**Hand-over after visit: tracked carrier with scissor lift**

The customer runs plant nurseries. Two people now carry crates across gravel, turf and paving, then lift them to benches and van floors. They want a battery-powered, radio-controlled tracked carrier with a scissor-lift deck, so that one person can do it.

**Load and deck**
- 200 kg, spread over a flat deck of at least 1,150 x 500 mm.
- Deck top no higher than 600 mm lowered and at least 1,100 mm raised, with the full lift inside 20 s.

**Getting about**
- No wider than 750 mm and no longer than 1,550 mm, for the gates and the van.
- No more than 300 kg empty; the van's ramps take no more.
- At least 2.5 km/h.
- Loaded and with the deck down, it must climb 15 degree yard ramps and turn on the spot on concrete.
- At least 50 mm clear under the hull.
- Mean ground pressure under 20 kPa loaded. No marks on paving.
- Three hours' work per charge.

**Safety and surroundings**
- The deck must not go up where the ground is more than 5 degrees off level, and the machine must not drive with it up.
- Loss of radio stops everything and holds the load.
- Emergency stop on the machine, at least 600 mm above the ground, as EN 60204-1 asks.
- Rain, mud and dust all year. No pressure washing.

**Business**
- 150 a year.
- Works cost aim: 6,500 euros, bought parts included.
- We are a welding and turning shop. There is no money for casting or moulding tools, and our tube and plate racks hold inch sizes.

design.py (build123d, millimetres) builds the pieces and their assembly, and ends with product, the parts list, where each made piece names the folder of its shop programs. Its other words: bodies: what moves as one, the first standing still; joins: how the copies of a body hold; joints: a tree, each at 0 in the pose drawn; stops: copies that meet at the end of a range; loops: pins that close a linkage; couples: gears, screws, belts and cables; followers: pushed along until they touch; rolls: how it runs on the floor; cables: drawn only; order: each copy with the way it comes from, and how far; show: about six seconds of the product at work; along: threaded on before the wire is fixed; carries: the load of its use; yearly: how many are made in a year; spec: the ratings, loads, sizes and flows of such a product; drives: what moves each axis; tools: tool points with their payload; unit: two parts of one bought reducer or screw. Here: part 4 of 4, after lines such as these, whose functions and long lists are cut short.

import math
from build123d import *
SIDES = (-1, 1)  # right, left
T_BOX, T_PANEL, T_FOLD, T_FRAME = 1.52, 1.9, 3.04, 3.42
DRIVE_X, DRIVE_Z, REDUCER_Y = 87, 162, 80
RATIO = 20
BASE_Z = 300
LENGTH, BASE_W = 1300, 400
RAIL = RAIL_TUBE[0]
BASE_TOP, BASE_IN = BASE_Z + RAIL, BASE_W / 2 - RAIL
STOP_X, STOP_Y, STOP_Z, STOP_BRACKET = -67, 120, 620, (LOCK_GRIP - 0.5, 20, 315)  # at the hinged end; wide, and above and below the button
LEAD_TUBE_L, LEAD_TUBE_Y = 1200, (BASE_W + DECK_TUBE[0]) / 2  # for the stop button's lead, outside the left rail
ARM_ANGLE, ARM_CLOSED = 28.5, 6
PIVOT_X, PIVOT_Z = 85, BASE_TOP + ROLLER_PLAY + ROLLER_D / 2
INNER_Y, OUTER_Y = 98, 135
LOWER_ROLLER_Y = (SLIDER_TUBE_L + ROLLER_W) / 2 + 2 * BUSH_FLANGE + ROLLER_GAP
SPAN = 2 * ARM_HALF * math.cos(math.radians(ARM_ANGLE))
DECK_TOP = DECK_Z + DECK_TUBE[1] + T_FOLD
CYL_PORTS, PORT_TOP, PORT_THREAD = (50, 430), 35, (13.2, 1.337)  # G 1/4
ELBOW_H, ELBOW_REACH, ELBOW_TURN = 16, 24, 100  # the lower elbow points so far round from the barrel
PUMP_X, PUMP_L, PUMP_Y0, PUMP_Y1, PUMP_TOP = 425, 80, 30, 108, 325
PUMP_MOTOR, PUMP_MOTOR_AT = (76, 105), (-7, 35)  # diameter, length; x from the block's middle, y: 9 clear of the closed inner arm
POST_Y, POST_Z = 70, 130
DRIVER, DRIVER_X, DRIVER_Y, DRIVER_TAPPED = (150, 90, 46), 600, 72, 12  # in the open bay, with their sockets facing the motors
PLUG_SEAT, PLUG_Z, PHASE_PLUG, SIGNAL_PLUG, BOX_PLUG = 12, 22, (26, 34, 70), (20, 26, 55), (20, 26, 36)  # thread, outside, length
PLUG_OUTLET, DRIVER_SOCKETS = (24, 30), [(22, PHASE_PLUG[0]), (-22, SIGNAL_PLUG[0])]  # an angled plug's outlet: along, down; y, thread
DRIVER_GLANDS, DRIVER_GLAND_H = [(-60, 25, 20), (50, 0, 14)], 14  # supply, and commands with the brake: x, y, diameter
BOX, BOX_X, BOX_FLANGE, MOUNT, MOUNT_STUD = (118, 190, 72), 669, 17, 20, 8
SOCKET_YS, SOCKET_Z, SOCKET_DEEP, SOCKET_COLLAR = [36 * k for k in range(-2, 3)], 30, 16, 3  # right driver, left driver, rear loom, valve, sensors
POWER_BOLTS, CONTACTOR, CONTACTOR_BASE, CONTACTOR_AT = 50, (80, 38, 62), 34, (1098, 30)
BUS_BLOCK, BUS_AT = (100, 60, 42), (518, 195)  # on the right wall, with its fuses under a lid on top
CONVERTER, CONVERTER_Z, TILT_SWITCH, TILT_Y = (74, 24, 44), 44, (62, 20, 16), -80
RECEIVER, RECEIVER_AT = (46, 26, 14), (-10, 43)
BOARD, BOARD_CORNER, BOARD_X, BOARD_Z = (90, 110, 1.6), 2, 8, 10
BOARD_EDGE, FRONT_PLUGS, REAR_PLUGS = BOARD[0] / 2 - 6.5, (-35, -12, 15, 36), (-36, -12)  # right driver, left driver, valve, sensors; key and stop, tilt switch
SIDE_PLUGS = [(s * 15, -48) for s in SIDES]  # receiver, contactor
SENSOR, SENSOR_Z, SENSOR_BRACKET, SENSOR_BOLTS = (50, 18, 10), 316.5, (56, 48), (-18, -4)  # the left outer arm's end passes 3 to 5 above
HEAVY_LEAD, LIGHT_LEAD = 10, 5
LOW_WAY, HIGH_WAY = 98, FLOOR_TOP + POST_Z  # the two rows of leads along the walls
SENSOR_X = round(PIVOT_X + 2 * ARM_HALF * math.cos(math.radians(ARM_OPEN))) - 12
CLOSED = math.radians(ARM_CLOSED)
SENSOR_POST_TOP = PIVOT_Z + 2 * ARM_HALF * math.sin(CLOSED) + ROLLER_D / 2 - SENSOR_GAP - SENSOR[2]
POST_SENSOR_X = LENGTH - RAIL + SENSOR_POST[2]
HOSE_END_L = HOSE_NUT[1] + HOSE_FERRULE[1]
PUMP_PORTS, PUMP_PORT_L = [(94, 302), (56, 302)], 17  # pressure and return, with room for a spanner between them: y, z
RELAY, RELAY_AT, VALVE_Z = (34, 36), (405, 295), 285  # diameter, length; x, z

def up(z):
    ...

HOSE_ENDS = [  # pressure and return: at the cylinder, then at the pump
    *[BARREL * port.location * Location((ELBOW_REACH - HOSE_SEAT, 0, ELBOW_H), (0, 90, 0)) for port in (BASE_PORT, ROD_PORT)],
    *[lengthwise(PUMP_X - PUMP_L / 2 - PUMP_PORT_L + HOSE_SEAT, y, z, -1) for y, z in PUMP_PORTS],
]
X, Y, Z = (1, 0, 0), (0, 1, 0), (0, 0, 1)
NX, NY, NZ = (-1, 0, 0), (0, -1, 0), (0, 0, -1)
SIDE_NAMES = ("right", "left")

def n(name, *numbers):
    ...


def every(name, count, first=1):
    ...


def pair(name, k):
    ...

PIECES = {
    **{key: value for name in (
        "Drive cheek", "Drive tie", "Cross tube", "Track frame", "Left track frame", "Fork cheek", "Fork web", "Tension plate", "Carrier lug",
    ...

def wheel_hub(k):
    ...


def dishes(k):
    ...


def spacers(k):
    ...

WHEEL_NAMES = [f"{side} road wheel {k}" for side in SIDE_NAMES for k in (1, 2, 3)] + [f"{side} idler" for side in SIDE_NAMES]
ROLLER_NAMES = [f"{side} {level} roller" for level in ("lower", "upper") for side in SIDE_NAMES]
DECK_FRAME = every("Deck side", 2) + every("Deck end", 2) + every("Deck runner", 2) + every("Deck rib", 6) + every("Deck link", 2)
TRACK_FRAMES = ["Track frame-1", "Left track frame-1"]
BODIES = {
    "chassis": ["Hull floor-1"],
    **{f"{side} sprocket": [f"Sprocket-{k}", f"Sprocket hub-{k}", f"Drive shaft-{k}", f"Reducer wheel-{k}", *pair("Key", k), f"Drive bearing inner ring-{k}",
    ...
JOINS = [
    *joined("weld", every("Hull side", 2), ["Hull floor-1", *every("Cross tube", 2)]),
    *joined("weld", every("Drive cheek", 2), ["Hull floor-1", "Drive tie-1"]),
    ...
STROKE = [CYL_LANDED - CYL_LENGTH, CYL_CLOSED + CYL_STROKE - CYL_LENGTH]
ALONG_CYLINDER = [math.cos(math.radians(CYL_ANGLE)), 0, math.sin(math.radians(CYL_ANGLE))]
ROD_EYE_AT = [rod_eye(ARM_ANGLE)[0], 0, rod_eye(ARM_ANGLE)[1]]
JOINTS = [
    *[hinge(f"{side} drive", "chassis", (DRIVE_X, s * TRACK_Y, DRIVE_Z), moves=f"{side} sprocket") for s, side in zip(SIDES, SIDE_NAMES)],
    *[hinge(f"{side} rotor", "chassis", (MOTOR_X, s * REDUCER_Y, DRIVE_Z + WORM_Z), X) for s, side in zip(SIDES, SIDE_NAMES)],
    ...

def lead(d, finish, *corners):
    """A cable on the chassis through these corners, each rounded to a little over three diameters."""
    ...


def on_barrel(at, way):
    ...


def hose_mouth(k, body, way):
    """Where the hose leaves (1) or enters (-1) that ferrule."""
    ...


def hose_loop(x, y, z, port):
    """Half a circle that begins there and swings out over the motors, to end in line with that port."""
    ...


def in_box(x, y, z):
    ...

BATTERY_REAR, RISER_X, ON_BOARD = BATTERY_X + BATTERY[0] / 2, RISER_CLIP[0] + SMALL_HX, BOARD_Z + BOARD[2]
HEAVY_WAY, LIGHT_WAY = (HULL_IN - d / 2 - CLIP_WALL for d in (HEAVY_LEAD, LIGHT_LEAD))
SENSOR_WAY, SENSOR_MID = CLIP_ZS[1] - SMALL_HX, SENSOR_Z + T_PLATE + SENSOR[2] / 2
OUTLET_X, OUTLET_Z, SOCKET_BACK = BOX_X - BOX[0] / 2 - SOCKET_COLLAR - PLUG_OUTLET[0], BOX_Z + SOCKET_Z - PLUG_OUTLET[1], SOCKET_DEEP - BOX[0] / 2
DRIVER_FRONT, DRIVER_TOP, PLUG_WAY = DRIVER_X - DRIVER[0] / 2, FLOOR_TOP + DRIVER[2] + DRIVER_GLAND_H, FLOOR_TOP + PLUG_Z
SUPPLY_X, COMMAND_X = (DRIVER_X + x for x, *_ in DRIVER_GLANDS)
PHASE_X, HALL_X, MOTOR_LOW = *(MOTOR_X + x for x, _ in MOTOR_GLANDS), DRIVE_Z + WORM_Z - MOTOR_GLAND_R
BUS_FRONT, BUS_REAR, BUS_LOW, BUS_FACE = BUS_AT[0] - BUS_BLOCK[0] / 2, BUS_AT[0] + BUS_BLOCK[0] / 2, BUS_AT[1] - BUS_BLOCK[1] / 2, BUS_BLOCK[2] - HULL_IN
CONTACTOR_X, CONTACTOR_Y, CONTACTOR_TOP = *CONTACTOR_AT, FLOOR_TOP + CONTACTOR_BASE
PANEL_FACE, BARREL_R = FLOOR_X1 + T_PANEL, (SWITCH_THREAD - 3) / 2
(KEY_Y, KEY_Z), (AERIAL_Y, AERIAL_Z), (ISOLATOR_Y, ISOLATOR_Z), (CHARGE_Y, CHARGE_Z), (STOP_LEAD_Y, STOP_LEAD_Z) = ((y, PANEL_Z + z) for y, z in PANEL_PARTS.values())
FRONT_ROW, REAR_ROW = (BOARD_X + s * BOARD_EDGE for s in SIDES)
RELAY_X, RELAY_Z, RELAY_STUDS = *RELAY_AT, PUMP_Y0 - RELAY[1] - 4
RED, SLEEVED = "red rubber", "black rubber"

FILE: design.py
# Supply rails
#   48 V, 105 A at most: battery, 125 A terminal fuse, 200 A isolator, 150 A contactor, bus block; 25 mm2 leads.
#   48 V branches, each with its fuse in the bus block: two drivers, set to draw 40 A at most (50 A, 2 x 6 mm2), and the pump relay at 22 A (30 A, 2 x 4 mm2).
#   Phases, 3 x 6 mm2: 31 A rated, and 90 A for a start. That is 18 N m, and 216 N m at the sprocket with the worm's starting efficiency of 0.6; a laden pivot turn takes 175.
#   24 V, 5 A: converter, fed from the contactor's tap ahead of the contacts, through its 5 A fuse. It feeds the control board, through the key switch.
#   24 V through the stop button: contactor coil, pump relay, lowering valve and both brakes, each switched by a transistor on the board.
#   5 V, 0.2 A: regulator on the board, for the microcontroller and the receiver.
# Each motor: phases from its driver; Hall sensors and brake in a second cable. The brake pair runs on to the board in the driver's command cable.
# Every lead reaches the box by a keyed plug that fits only its own socket. The rear loom holds the converter's feed, key switch, stop button, contactor coil and receiver. No cable reaches the arms or the deck.
# One sensor stops the pump just short of the cylinder's end. The other sees the deck within about 4 mm of its lowest height: the tracks run only then.
# At any height the pump runs only while the tilt switch finds the machine within 5 degrees of level.
CABLES = [
    lead(HEAVY_LEAD, RED, (BATTERY_REAR + 10, POST_Y - 12, HIGH_WAY), (BATTERY_REAR + 10, ISOLATOR_Y, ISOLATOR_Z), (PANEL_FACE - 29, ISOLATOR_Y, ISOLATOR_Z)),  # fuse to isolator

    lead(HEAVY_LEAD, RED, (1104, ISOLATOR_Y, ISOLATOR_Z - BARREL_R), (1104, ISOLATOR_Y, 158), (1104, CONTACTOR_Y + 24, 158), (1104, CONTACTOR_Y + 24, CONTACTOR_TOP)),  # isolator to contactor
    lead(HEAVY_LEAD, RED, (CONTACTOR_X, CONTACTOR_Y - CONTACTOR[0] / 2, LOW_WAY), (CONTACTOR_X, -HEAVY_WAY, LOW_WAY), (BUS_AT[0], -HEAVY_WAY, LOW_WAY), (BUS_AT[0], -HEAVY_WAY, BUS_LOW)),  # contactor to bus block
    lead(HEAVY_LEAD, SLEEVED, (BATTERY_REAR + 15, -POST_Y - 4, HIGH_WAY), (BATTERY_REAR + 15, -HEAVY_WAY, HIGH_WAY), (BUS_REAR, -HEAVY_WAY, HIGH_WAY)),  # battery minus
    lead(4, SLEEVED, (BATTERY_REAR + 15, 3 - POST_Y, HIGH_WAY - 3), (BATTERY_REAR + 15, 3 - POST_Y, 125), (BATTERY_REAR + 10, 0, 100), (CONTACTOR_X - CONTACTOR[1] / 2, 0, 100)),  # minus to the return stud
    lead(7, SLEEVED, (PANEL_FACE - 24, CHARGE_Y, CHARGE_Z), (BATTERY_REAR, CHARGE_Y, CHARGE_Z)),  # charging pair
    *[lead(12, RED, (SUPPLY_X, y, DRIVER_TOP), (SUPPLY_X, y, z), (SUPPLY_X, BUS_FACE, z)) for y, z in ((DRIVER_GLANDS[0][1] - DRIVER_Y, 178), (DRIVER_GLANDS[0][1] + DRIVER_Y, 208))],  # drivers' supply
    lead(6, SLEEVED, (OUTLET_X, SOCKET_YS[0], OUTLET_Z), (OUTLET_X, SOCKET_YS[0], 155), (COMMAND_X, -DRIVER_Y, 155), (COMMAND_X, -DRIVER_Y, DRIVER_TOP)),  # right driver's commands and brake
    lead(6, SLEEVED, (OUTLET_X, SOCKET_YS[1], OUTLET_Z), (OUTLET_X, SOCKET_YS[1], 155), (COMMAND_X, SOCKET_YS[1], 155), (COMMAND_X, DRIVER_Y, 155), (COMMAND_X, DRIVER_Y, DRIVER_TOP)),  # left driver's
    *[lead(14, "orange rubber", (PHASE_X, s * REDUCER_Y, MOTOR_LOW), (PHASE_X, s * REDUCER_Y, 90), (340, y, 90), (420, y, PLUG_WAY), (DRIVER_FRONT - PHASE_PLUG[2], y, PLUG_WAY))
      for s in SIDES for y in [s * DRIVER_Y + DRIVER_SOCKETS[0][0]]],  # phases
    *[lead(7, SLEEVED, (HALL_X, s * REDUCER_Y, MOTOR_LOW), (HALL_X, s * REDUCER_Y, 130), (350, y, PLUG_WAY), (DRIVER_FRONT - SIGNAL_PLUG[2], y, PLUG_WAY))
      for s in SIDES for y in [s * DRIVER_Y + DRIVER_SOCKETS[1][0]]],  # Hall sensors and brakes
    lead(11, RED, (BUS_FRONT, -110, 212), (RELAY_X, -110, 212), (RELAY_X, RELAY_STUDS, 212), (RELAY_X, RELAY_STUDS, RELAY_Z - 11)),  # pump relay
    lead(11, RED, (RELAY_X - 3, RELAY_STUDS, RELAY_Z + 8), (345, RELAY_STUDS, RELAY_Z + 8), (345, PUMP_MOTOR_AT[1], 360),
         (PUMP_X + PUMP_MOTOR_AT[0] + 1 - PUMP_MOTOR[0] / 2, PUMP_MOTOR_AT[1], 360)),  # on to the pump's motor: switched plus and minus, 2 x 4 mm2
    lead(LIGHT_LEAD, SLEEVED, (OUTLET_X, SOCKET_YS[3], OUTLET_Z), (OUTLET_X, SOCKET_YS[3], 150), (OUTLET_X, LIGHT_WAY, 150), (RISER_X, LIGHT_WAY, 150), (RISER_X, LIGHT_WAY, VALVE_Z),
         (PUMP_X + 16, LIGHT_WAY, VALVE_Z)),  # valve and relay coils
    lead(4, SLEEVED, (PUMP_X - 16, LIGHT_WAY, VALVE_Z), (365, LIGHT_WAY, VALVE_Z), (365, 10, VALVE_Z), (RELAY_X - 14, 10, VALVE_Z)),  # on to the relay's coil
    lead(HEAVY_LEAD, SLEEVED, (OUTLET_X, SOCKET_YS[2], OUTLET_Z), (OUTLET_X, 0, LOW_WAY), (705, 0, LOW_WAY), (705, HEAVY_WAY, LOW_WAY), (1092, HEAVY_WAY, LOW_WAY), (1092, HEAVY_WAY, 161),
         (1092, KEY_Y + BARREL_R, 161)),  # rear loom, which branches at the key switch
    lead(6, SLEEVED, (1090, KEY_Y, KEY_Z - BARREL_R), (1090, KEY_Y, 135), (1090, CONTACTOR_Y + 34, 122), (1090, CONTACTOR_Y + 34, CONTACTOR_TOP)),  # contactor's coil and tap
    lead(LIGHT_LEAD, SLEEVED, (1090, KEY_Y, KEY_Z + BARREL_R), (1090, KEY_Y, STOP_LEAD_Z), (1090, STOP_LEAD_Y - 2, STOP_LEAD_Z), (PANEL_FACE - SOCKET_DEEP, STOP_LEAD_Y - 2, STOP_LEAD_Z)),  # stop button's socket
    lead(LIGHT_LEAD, SLEEVED, (PANEL_FACE + SOCKET_COLLAR + SIGNAL_PLUG[2], STOP_LEAD_Y, STOP_LEAD_Z), (1250, STOP_LEAD_Y, STOP_LEAD_Z), (1250, LEAD_TUBE_Y, BASE_Z - 30),
         (1250, LEAD_TUBE_Y, BASE_Z + RAIL / 2), (-25, LEAD_TUBE_Y, BASE_Z + RAIL / 2), (STOP_X + 9.5, STOP_Y, BASE_Z - 20), (STOP_X + 9.5, STOP_Y, STOP_Z - 65),
         (STOP_X + 34, STOP_Y, STOP_Z - 35), (STOP_X + 34, STOP_Y, STOP_Z - BARREL_R)),  # stop button, through its tube and up inside its bracket
    lead(3, SLEEVED, (1113, STOP_LEAD_Y - 11, STOP_LEAD_Z), (1113, RECEIVER_AT[0] + RECEIVER[0] / 2, STOP_LEAD_Z)),  # receiver
    lead(3, SLEEVED, (1113, RECEIVER_AT[0] - RECEIVER[0] / 2, AERIAL_Z), (1113, AERIAL_Y + 11, AERIAL_Z)),  # aerial
    lead(LIGHT_LEAD, SLEEVED, (OUTLET_X + 3, SOCKET_YS[4], OUTLET_Z), (OUTLET_X + 3, SOCKET_YS[4], 176), (OUTLET_X + 3, LIGHT_WAY, 176), (720, LIGHT_WAY, 176), (765, LIGHT_WAY, SENSOR_WAY),
         (835, LIGHT_WAY, SENSOR_WAY), (835, LIGHT_WAY, SENSOR_MID), (SENSOR_X - SENSOR[0] / 2, OUTER_Y - 4, SENSOR_MID)),  # deck raised
    lead(LIGHT_LEAD, SLEEVED, (OUTLET_X - 3, SOCKET_YS[4], OUTLET_Z), (OUTLET_X - 3, SOCKET_YS[4], 169), (OUTLET_X - 3, LIGHT_WAY, 169), (850, LIGHT_WAY, 169), (950, LIGHT_WAY, SENSOR_WAY),
         (1075, LIGHT_WAY, SENSOR_WAY), (1075, LIGHT_WAY, SENSOR_MID), (LENGTH - 45, 50, SENSOR_MID), (POST_SENSOR_X, 50, BASE_TOP + 40),
         (POST_SENSOR_X, 50, SENSOR_POST_TOP + SENSOR[2] / 2), (POST_SENSOR_X, SENSOR[0] / 2, SENSOR_POST_TOP + SENSOR[2] / 2)),  # deck down
    *[lead(3, SLEEVED, in_box(SOCKET_BACK, y, SOCKET_Z), in_box(FRONT_ROW, y, SOCKET_Z), in_box(FRONT_ROW, to, SOCKET_Z), in_box(FRONT_ROW, to, ON_BOARD))
      for y, to in zip(SOCKET_YS[:2] + SOCKET_YS[3:], FRONT_PLUGS)],  # sockets to the board
    lead(4, SLEEVED, in_box(SOCKET_BACK, 0, SOCKET_Z), in_box(0, 0, SOCKET_Z), in_box(REAR_ROW, REAR_PLUGS[0], SOCKET_Z), in_box(REAR_ROW, REAR_PLUGS[0], ON_BOARD)),  # rear loom: key and stop
    *[lead(3, SLEEVED, in_box(SOCKET_BACK, -4, z), in_box(BOARD_X + x, -4, z), in_box(BOARD_X + x, y, z), in_box(BOARD_X + x, y, ON_BOARD))
      for (x, y), z in zip(SIDE_PLUGS, (SOCKET_Z + 3, SOCKET_Z - 5))],  # rear loom: receiver, and contactor's coil
    lead(4, RED, in_box(SOCKET_BACK, 0, SOCKET_Z + 6), in_box(-12, 0, 55), in_box(-12, BOX[1] / 2 - T_BOX - CONVERTER[1], 55)),  # converter's feed
    lead(4, RED, in_box(BOARD_X - 15, BOX[1] / 2 - T_BOX - CONVERTER[1], CONVERTER_Z), in_box(BOARD_X - 15, 48, CONVERTER_Z), in_box(BOARD_X - 15, 48, ON_BOARD)),  # 24 V to the board
    lead(3, SLEEVED, in_box(30, TILT_Y, T_BOX + TILT_SWITCH[2]), in_box(30, TILT_Y, 40), in_box(REAR_ROW, REAR_PLUGS[1], 40), in_box(REAR_ROW, REAR_PLUGS[1], ON_BOARD)),  # tilt switch
    {"d": 12, "finish": SLEEVED, "through": [  # pressure hose, DN6 with one braid, in a loop of 75 mm radius or more
        hose_mouth(0, "barrel", 1), *hose_loop(275, -58, 332, PUMP_PORTS[0]), hose_mouth(2, "chassis", -1)]},
    {"d": 12, "finish": SLEEVED, "through": [  # return hose, DN6 with a textile braid, down the barrel and round a loop of 45 mm radius or more
        hose_mouth(1, "barrel", 1), on_barrel((230, -22, PORT_TOP + ELBOW_H), NX), *hose_loop(305, -30, 358, PUMP_PORTS[1]), hose_mouth(3, "chassis", -1)]},
]


def put(names, way=None, travel=0):
    return {"put": [names] if isinstance(names, str) else list(names), **({"from": list(way), "travel": travel} if way else {})}


def moved_in(names, *path):
    return {"put": [names] if isinstance(names, str) else list(names), "path": [list(move) for move in path]}


def group(name, *steps):
    return {"group": name, "steps": list(steps)}


def from_each_side(right, left, travel):
    return [put(right, NY, travel), put(left, Y, travel)]


def bolted_ends(right, left):
    return [*from_each_side(n("End washer", right), n("End washer", left), 10), *from_each_side(n("End bolt", right), n("End bolt", left), 22)]


def bearing(kind, k):
    return [f"{kind} bearing outer ring-{k}", f"{kind} bearing inner ring-{k}"]


def wheel_group(k):
    return group(f"wheel {k}", put(wheel_hub(k)), *from_each_side(*dishes(k), 30), put(bearing("Wheel", 2 * k - 1), NY, 25), put(f"Bearing spacer-{k}", Y, 90), put(bearing("Wheel", 2 * k), Y, 25),
                 *from_each_side(*spacers(k), 15))


def road_wheel_steps(k):
    out = NY if k <= 3 else Y
    return [wheel_group(k), put(f"@wheel {k}", NZ, 220), put(f"Wheel axle-{k}", out, 180), put(f"Journal washer-{k}", out, 30), put(f"Axle washer-{k}", out, 26), put(f"Axle nut-{k}", out, 23)]


def idler_steps(k):
    return [
        wheel_group(k + 6),
        put(f"@wheel {k + 6}", NZ, 220),
        *[step for j in (2 * k - 1, 2 * k) for step in (
            group(f"draw bolt {j}", put(f"Tension eye-{j}"), put(f"Tension screw-{j}", X, 10)), moved_in(f"@draw bolt {j}", (-70, 0, 0), (0, 0, -120)))],
        put(f"Idler axle-{k}", (0, SIDES[k - 1], 0), 190),
        *from_each_side(*pair("Axle washer", k + 3), 26),
        *from_each_side(*pair("Axle nut", k + 3), 23),
    ]


def drive_steps(k):
    s = SIDES[k - 1]
    out, inward = (0, s, 0), (0, -s, 0)
    reducer = [f"Reducer case-{k}", f"Reducer cap-{k}", f"Reducer wheel-{k}", f"Reducer worm-{k}", *pair("Reducer output bearing", k), *pair("Reducer worm bearing", k)]
    motor = [f"Motor housing-{k}", f"Motor stator-{k}", f"Motor rotor-{k}", *pair("Motor bearing", k), f"Brake magnet-{k}", f"Brake disc-{k}", f"Brake cover-{k}"]
    return [
        group(f"gear motor {k}", put(reducer), put(motor, X, 50), put(every("Motor screw", 4, 4 * k - 3), X, 25)),
        moved_in(f"@gear motor {k}", (0, -6 * s, 0), (0, 0, 300)),
        put(pair("Reducer screw", k), out, 30),
        group(f"housing {k}", put(f"Bearing housing-{k}"), put(bearing("Drive", k), out, 25), put(f"Bore circlip-{k}", out, 10), put(f"Drive shaft-{k}", inward, 130), put(f"Key-{2 * k - 1}", X, 10)),
        put(f"@housing {k}", out, 190),
        put(every("Housing bolt", 4, 4 * k - 3), out, 40),
        put(f"Key-{2 * k}", X, 10),
        group(f"sprocket {k}", put(f"Sprocket hub-{k}"), put(f"Sprocket-{k}", out, 30), put(every("Sprocket bolt", 6, 6 * k - 5), out, 30)),
        put(f"@sprocket {k}", out, 120),
        put(f"End washer-{k}", out, 10),
        put(f"End bolt-{k}", out, 22),
    ]


def carrier_steps(k):
    return [
        group(f"carrier {k}", put(f"Carrier roller-{k}"), *from_each_side(*pair("Carrier bush", k), 15), put(f"Carrier axle-{k}", Y, 100)),
        put(f"@carrier {k}", Z, 70),
        *from_each_side(*pair("Carrier screw", k), 18),
    ]


def clip_steps(k, s):
    size, number = ("Large", k) if k <= 6 else ("Small", k - 6)
    clip = [f"{size} clip band-{number}", f"{size} clip liner-{number}"]
    return [moved_in(names, (0, -22 * s, 0), (30, 0, 0), (0, 0, 250)) for names in (clip, f"Clip washer-{k}", f"Clip screw-{k}")]


def roller_group(k, way):
    return group(f"roller {k}", put(f"Slider roller-{k}"), put(f"Pivot bush-{k + 8}", [-c for c in way], 20))


def upper_roller_steps(k, way):
    return [put(f"Roller stub-{k}", way, 36), roller_group(k + 2, way), put(f"@roller {k + 2}", way, 30), put(f"Roller shim-{k}", way, 8), put(f"Circlip-{k}", way, 6)]


def into_guide(names, s):
    return moved_in(names, (80, 0, 0), (0, -70 * s, 0), (0, 0, 120))


UP_ARM = (math.cos(math.radians(ARM_ANGLE)), 0, math.sin(math.radians(ARM_ANGLE)))

# Each pair of cylinder lugs is welded to its tube and reamed on the bench, before that tube goes into its frame.
ORDER = [
    put("Hull floor-1"),
    put("Drive cheek-1", NY, 30),
    put("Hull side-1", NY, 30),
    put("Drive tie-1", Z, 200),
    group("cylinder tube", put("Cross tube-1"), put(every("Barrel lug", 2), Z, 80)),
    put("@cylinder tube", Y, 450),
    put("Cross tube-2", Y, 450),
    put("Drive cheek-2", Y, 30),
    put("Hull side-2", Y, 180),
    put(["Pump shelf-1", *every("Mount pad", 6), *every("Box arm", 2)], Z, 150),
    *[step for k, s in enumerate(SIDES, 1) for step in (
        group(f"track frame {k}", put(TRACK_FRAMES[k - 1]), *from_each_side(*pair("Fork cheek", k)[::-1], 30), put(f"Fork web-{k}", NZ, 120),
              put(every("Axle boss", 3, 3 * k - 2), (0, -s, 0), 20), put(pair("Tension plate", k), X, 20), put(pair("Carrier lug", k), Z, 30)),
        put(f"@track frame {k}", (0, s, 0), 160))],
    put(every("Hull nut", 4), NX, 10),
    *[step for k, s in enumerate((-1, -1, 1, 1, -1, -1, 1, 1, 1), 1) for step in clip_steps(k, s)],
    moved_in(every("Motor driver", 2), (0, 0, 2), (-50, 0, 0), (0, 0, 100), (20, 0, 0), (0, 0, 150)),
    put(every("Driver screw", 8), NZ, 15),
    *drive_steps(1),
    *drive_steps(2),
    moved_in(every("Phase plug", 2) + every("Signal plug", 2), (-14, 0, 0), (0, 0, 58), (40, 0, 0), (0, 0, 200)),
    group("cylinder", put(["Cylinder barrel-1", "Cylinder rod-1"]), put("Burst valve-1", NY, 15), put("Return elbow-1", (-ALONG_CYLINDER[2], 0, ALONG_CYLINDER[0]), 15)),
    put("@cylinder", ALONG_CYLINDER, 150),
    moved_in("Clevis pin-1", (0, -55, 0), (-50, 0, 0), (0, 0, 300)),
    put("Keeper screw-1", NY, 14),
    put(["Contactor-1", "Bus block-1"], Z, 250),
    put(n("Block screw", 1, 2), NZ, 15),
    put(n("Block screw", 3, 4), NY, 15),
    *[step for k in range(1, 7) for step in road_wheel_steps(k)],
    *idler_steps(1),
    *idler_steps(2),
    *carrier_steps(1),
    *carrier_steps(2),
    {"put": ["Track-1"], "in_place": "threaded"},  # each endless track is levered on with its idler run back
    {"put": ["Track-2"], "in_place": "threaded"},
    put(every("Tension nut", 4), X, 60),  # these draw the idlers out against the tracks; the axle nuts are tightened after them
    put(every("Tension nut", 4, 5), X, 52),
    put(every("Rubber mount", 4), Z, 12),
    group("electrical box", put("Box-1"), put(every("Clinch nut", 4) + every("Standoff", 4), NZ, 12),
          {"put": every("Corner seal", 4), "in_place": "poured"},  # gunned into the open corners
          put(every("Socket", 5), NX, 20), put(every("Panel nut", 5, 6), X, 18),
          put("Control board-1", Z, 80), put(every("Board screw", 4), Z, 10),
          put(["Converter-1", "Tilt switch-1"], Z, 80), put(n("Unit screw", 1, 2), NZ, 12), put(n("Unit screw", 3, 4), Y, 12)),
    put("@electrical box", Z, 150),
    put(every("Mount washer", 4), Z, 80),
    put(every("Mount screw", 4), Z, 80),
    moved_in(every("Box plug", 5), (-14, 0, 0), (0, 0, 100), (150, 0, 100)),
    put("Battery-1", Z, 250),
    put(every("Battery bolt", 4), NZ, 22),
    put(every("Battery nut", 4), Z, 250),
    put(["Battery fuse-1", "Terminal nut-1"], X, 16),
    group("panel", put("Switch panel-1"), put(["Key switch-1", "Aerial-1", "Isolator-1", "Charge socket-1", "Socket-6"], X, 50), put(every("Panel nut", 5), NX, 45), put("Receiver-1", NX, 10)),
    put("@panel", X, 60),
    put(every("Panel screw", 4), X, 12),
    group("power unit", put(["Pump manifold-1", "Pump relay-1", "Lowering valve-1"]), put("Pump motor-1", Z, 15), put(every("Tie bolt", 2), Z, 120), put("Oil tank-1", X, 15), put(every("Tank screw", 4), X, 15)),
    put("@power unit", Z, 250),
    put(every("Pump bolt", 2), Z, 20),
    *[put(f"Hose end-{k + 1}", hose_mouth(k, "chassis", 1)[2], 12) for k in range(4)],
    group("base", put("Base rail-1"), put(every("Base tie", 3), Z, 40), put("Base rail-2", Y, 30),
          put(every("Base foot", 6) + ["Sensor bracket-1", "Sensor post-1"] + every("Base lug", 2) + every("Rest post", 2) + every("Roller guide", 2), Z, 70),
          put(every("Guide cap", 2) + every("Rest cap", 2), Z, 20), put(every("Guide end", 2), X, 20), put("Lead tube-1", Y, 20), put("Stop bracket-1", NX, 60), put(every("Rest pad", 2), (math.sin(CLOSED), 0, math.cos(CLOSED)), 30),
          put(every("Limit sensor", 2), Z, 20), put(every("Sensor screw", 4), Z, 20), put("Stop button-1", NX, 50), moved_in("Panel nut-11", (44, 0, 0), (0, 0, 60)),
          put(["Lock pin-1", "Lock ring-1"], NY, 100), put(["Lock pin-2", "Lock ring-2"], NY, 100)),
    put("@base", Z, 600),
    put(every("Base washer", 12), Z, 100),
    put(every("Base bolt", 12), Z, 100),
    put("Signal plug-3", X, 14),
    put("Lid gasket-1", Z, 10),
    put(every("Lid spacer", 4), Z, 12),
    moved_in("Box lid-1", (0, 0, 20), (150, 0, 100)),
    put(every("Lid screw", 4), Z, 15),
    group("inner frame", put("Lift beam-1"), put(every("Rod lug", 2), (-UP_ARM[2], 0, UP_ARM[0]), 50), *from_each_side("Arm-1", "Arm-2", 30),
          put("Lower sleeve-1", NY, 240), *from_each_side(n("Arm boss", 1, 3), n("Arm boss", 2, 4), 40), *from_each_side("Deck hook-1", "Deck hook-2", 35),
          *from_each_side(n("Pivot bush", 1, 3, 5), n("Pivot bush", 2, 4, 6), 20), *upper_roller_steps(1, Y), *upper_roller_steps(2, NY), *bolted_ends(9, 10)),
    group("scissor", put("Arm-3"), put(["Upper sleeve-1", "Slider tube-1", "Arm boss-5"], NY, 340), put("Arm-4", Y, 60), put("Arm boss-6", Y, 40),
          *from_each_side(n("Pivot bush", 7, 13), n("Pivot bush", 8, 14), 20), put("@inner frame", UP_ARM, 1300), *from_each_side("Centre pin-1", "Centre pin-2", 80), *bolted_ends(8, 7)),
    put("@scissor", Z, 700),
    put("Lower shaft-1", NY, 260),
    *bolted_ends(3, 4),
    *[step for k, s in enumerate(SIDES, 1) for step in (roller_group(k, (0, s, 0)), into_guide(f"@roller {k}", s))],
    put("Slider shaft-1", NY, 400),
    *[into_guide(f"End washer-{k}", s) for k, s in zip((11, 12), SIDES)],
    *from_each_side("End bolt-11", "End bolt-12", 32),
    put("Clevis pin-2", NY, 49),
    put("Keeper screw-2", NY, 14),
    group("deck", put(DECK_FRAME[:1]), put(every("Deck end", 2), Z, 30), put("Deck side-2", Z, 30), put(every("Deck runner", 2), Z, 30), put(every("Deck rib", 6) + every("Deck link", 2), Z, 30),
          put(every("Deck lug", 2) + every("Deck ledge", 2), NZ, 30), put("Deck sheet-1", Z, 30)),
    moved_in("@deck", (250, 0, 0), (0, 0, 100)),  # its ledges slide in under the hooks
    put("Upper shaft-1", NY, 335),
    *bolted_ends(5, 6),
]

product = {
    "name": "Tracked battery carrier with scissor lift",
    "yearly": 150,
    "pieces": PIECES,
    "bodies": BODIES,
    "joins": JOINS,
    "joints": JOINTS,
    "stops": [{"joint": "lift", "at": at, "between": between} for at, between in zip(STROKE, (["Arm-3", "Rest pad-1"], ["Cylinder rod-1", "Cylinder barrel-1"]))],
    "loops": [
        {"between": ["rod", "inner arms"], "at": ROD_EYE_AT, "axis": Y},
        {"between": ["chassis", ROLLER_NAMES[0]], "type": "slot", "at": [PIVOT_X + SPAN, -LOWER_ROLLER_Y, PIVOT_Z], "axis": Y, "along": X},  # the left roller runs in its guide likewise
    ],
    "followers": [{"joint": "upper pivot", "between": ["Deck runner-1", "Slider roller-3"], "toward": -1}],  # the deck lies on both upper rollers, and the hooks catch it if it lifts
    "couples": [couple for k, side in enumerate(SIDE_NAMES, 1) for couple in (
        {"follows": f"{side} rotor", "drive": f"{side} drive", "ratio": RATIO, "between": [f"Reducer worm-{k}", f"Reducer wheel-{k}"], "unit": True},
        *[{"follows": WHEEL_NAMES[w - 1], "drive": f"{side} drive", "between": [dishes(w)[0], f"Sprocket-{k}"], "belt": f"Track-{k}"} for w in (3 * k - 2, 3 * k - 1, 3 * k, k + 6)],
        {"follows": f"{side} carrier", "drive": f"{side} drive", "between": [f"Carrier roller-{k}", f"Sprocket-{k}"], "belt": f"Track-{k}"},
    )],
    "rolls": {"along": X, "wheels": [[WHEEL_NAMES[k - 1], dishes(k)[0]] for k in (1, 4)], "driven_by": WHEEL_NAMES[0]},
    "drives": [
        *[{"joint": f"{side} drive", "by": [f"Motor stator-{k}", f"Motor rotor-{k}"], "rated": 100, "peak": 200, "speed": 600, "brake": True} for k, side in enumerate(SIDE_NAMES, 1)],
        {"joint": "lift", "by": ["Cylinder barrel-1", "Cylinder rod-1"], "rated": 12500, "peak": 13800, "speed": 14, "brake": True},  # 100 bar, and the relief at 110; its brake is the check valve
    ],
    "tools": [{"on": "Deck sheet-1", "at": [LENGTH / 2, 0, DECK_TOP], "payload_kg": 200}],
    "carries": [{"on": ["Deck sheet-1"], "newtons": 1960}],  # spread over the deck, as lift tables are rated
    "cables": CABLES,
    "order": ORDER,
    "show": [
        {"move": {"lift": STROKE[0]}, "seconds": 1.5},
        {"move": {"right drive": 400, "left drive": 400}, "seconds": 1.5},
        {"move": {"lift": STROKE[1]}, "seconds": 2},
        {"move": {"lift": 0}, "seconds": 1},
    ],
    "spec": {
        "grams": 230000,
        "volts": 48,
        "run_hours": 3,
        "flows": [{"of": "hydraulic oil", "bar": 110, "bore": 4,  # from the pressure hose, through the burst valve, to under the piston
                   "in": list((HOSE_ENDS[0] * up(HOSE_END_L - 2)).position), "out": on_barrel((CYL_PORTS[0], 0, 0), X)[1]}],
    },
}
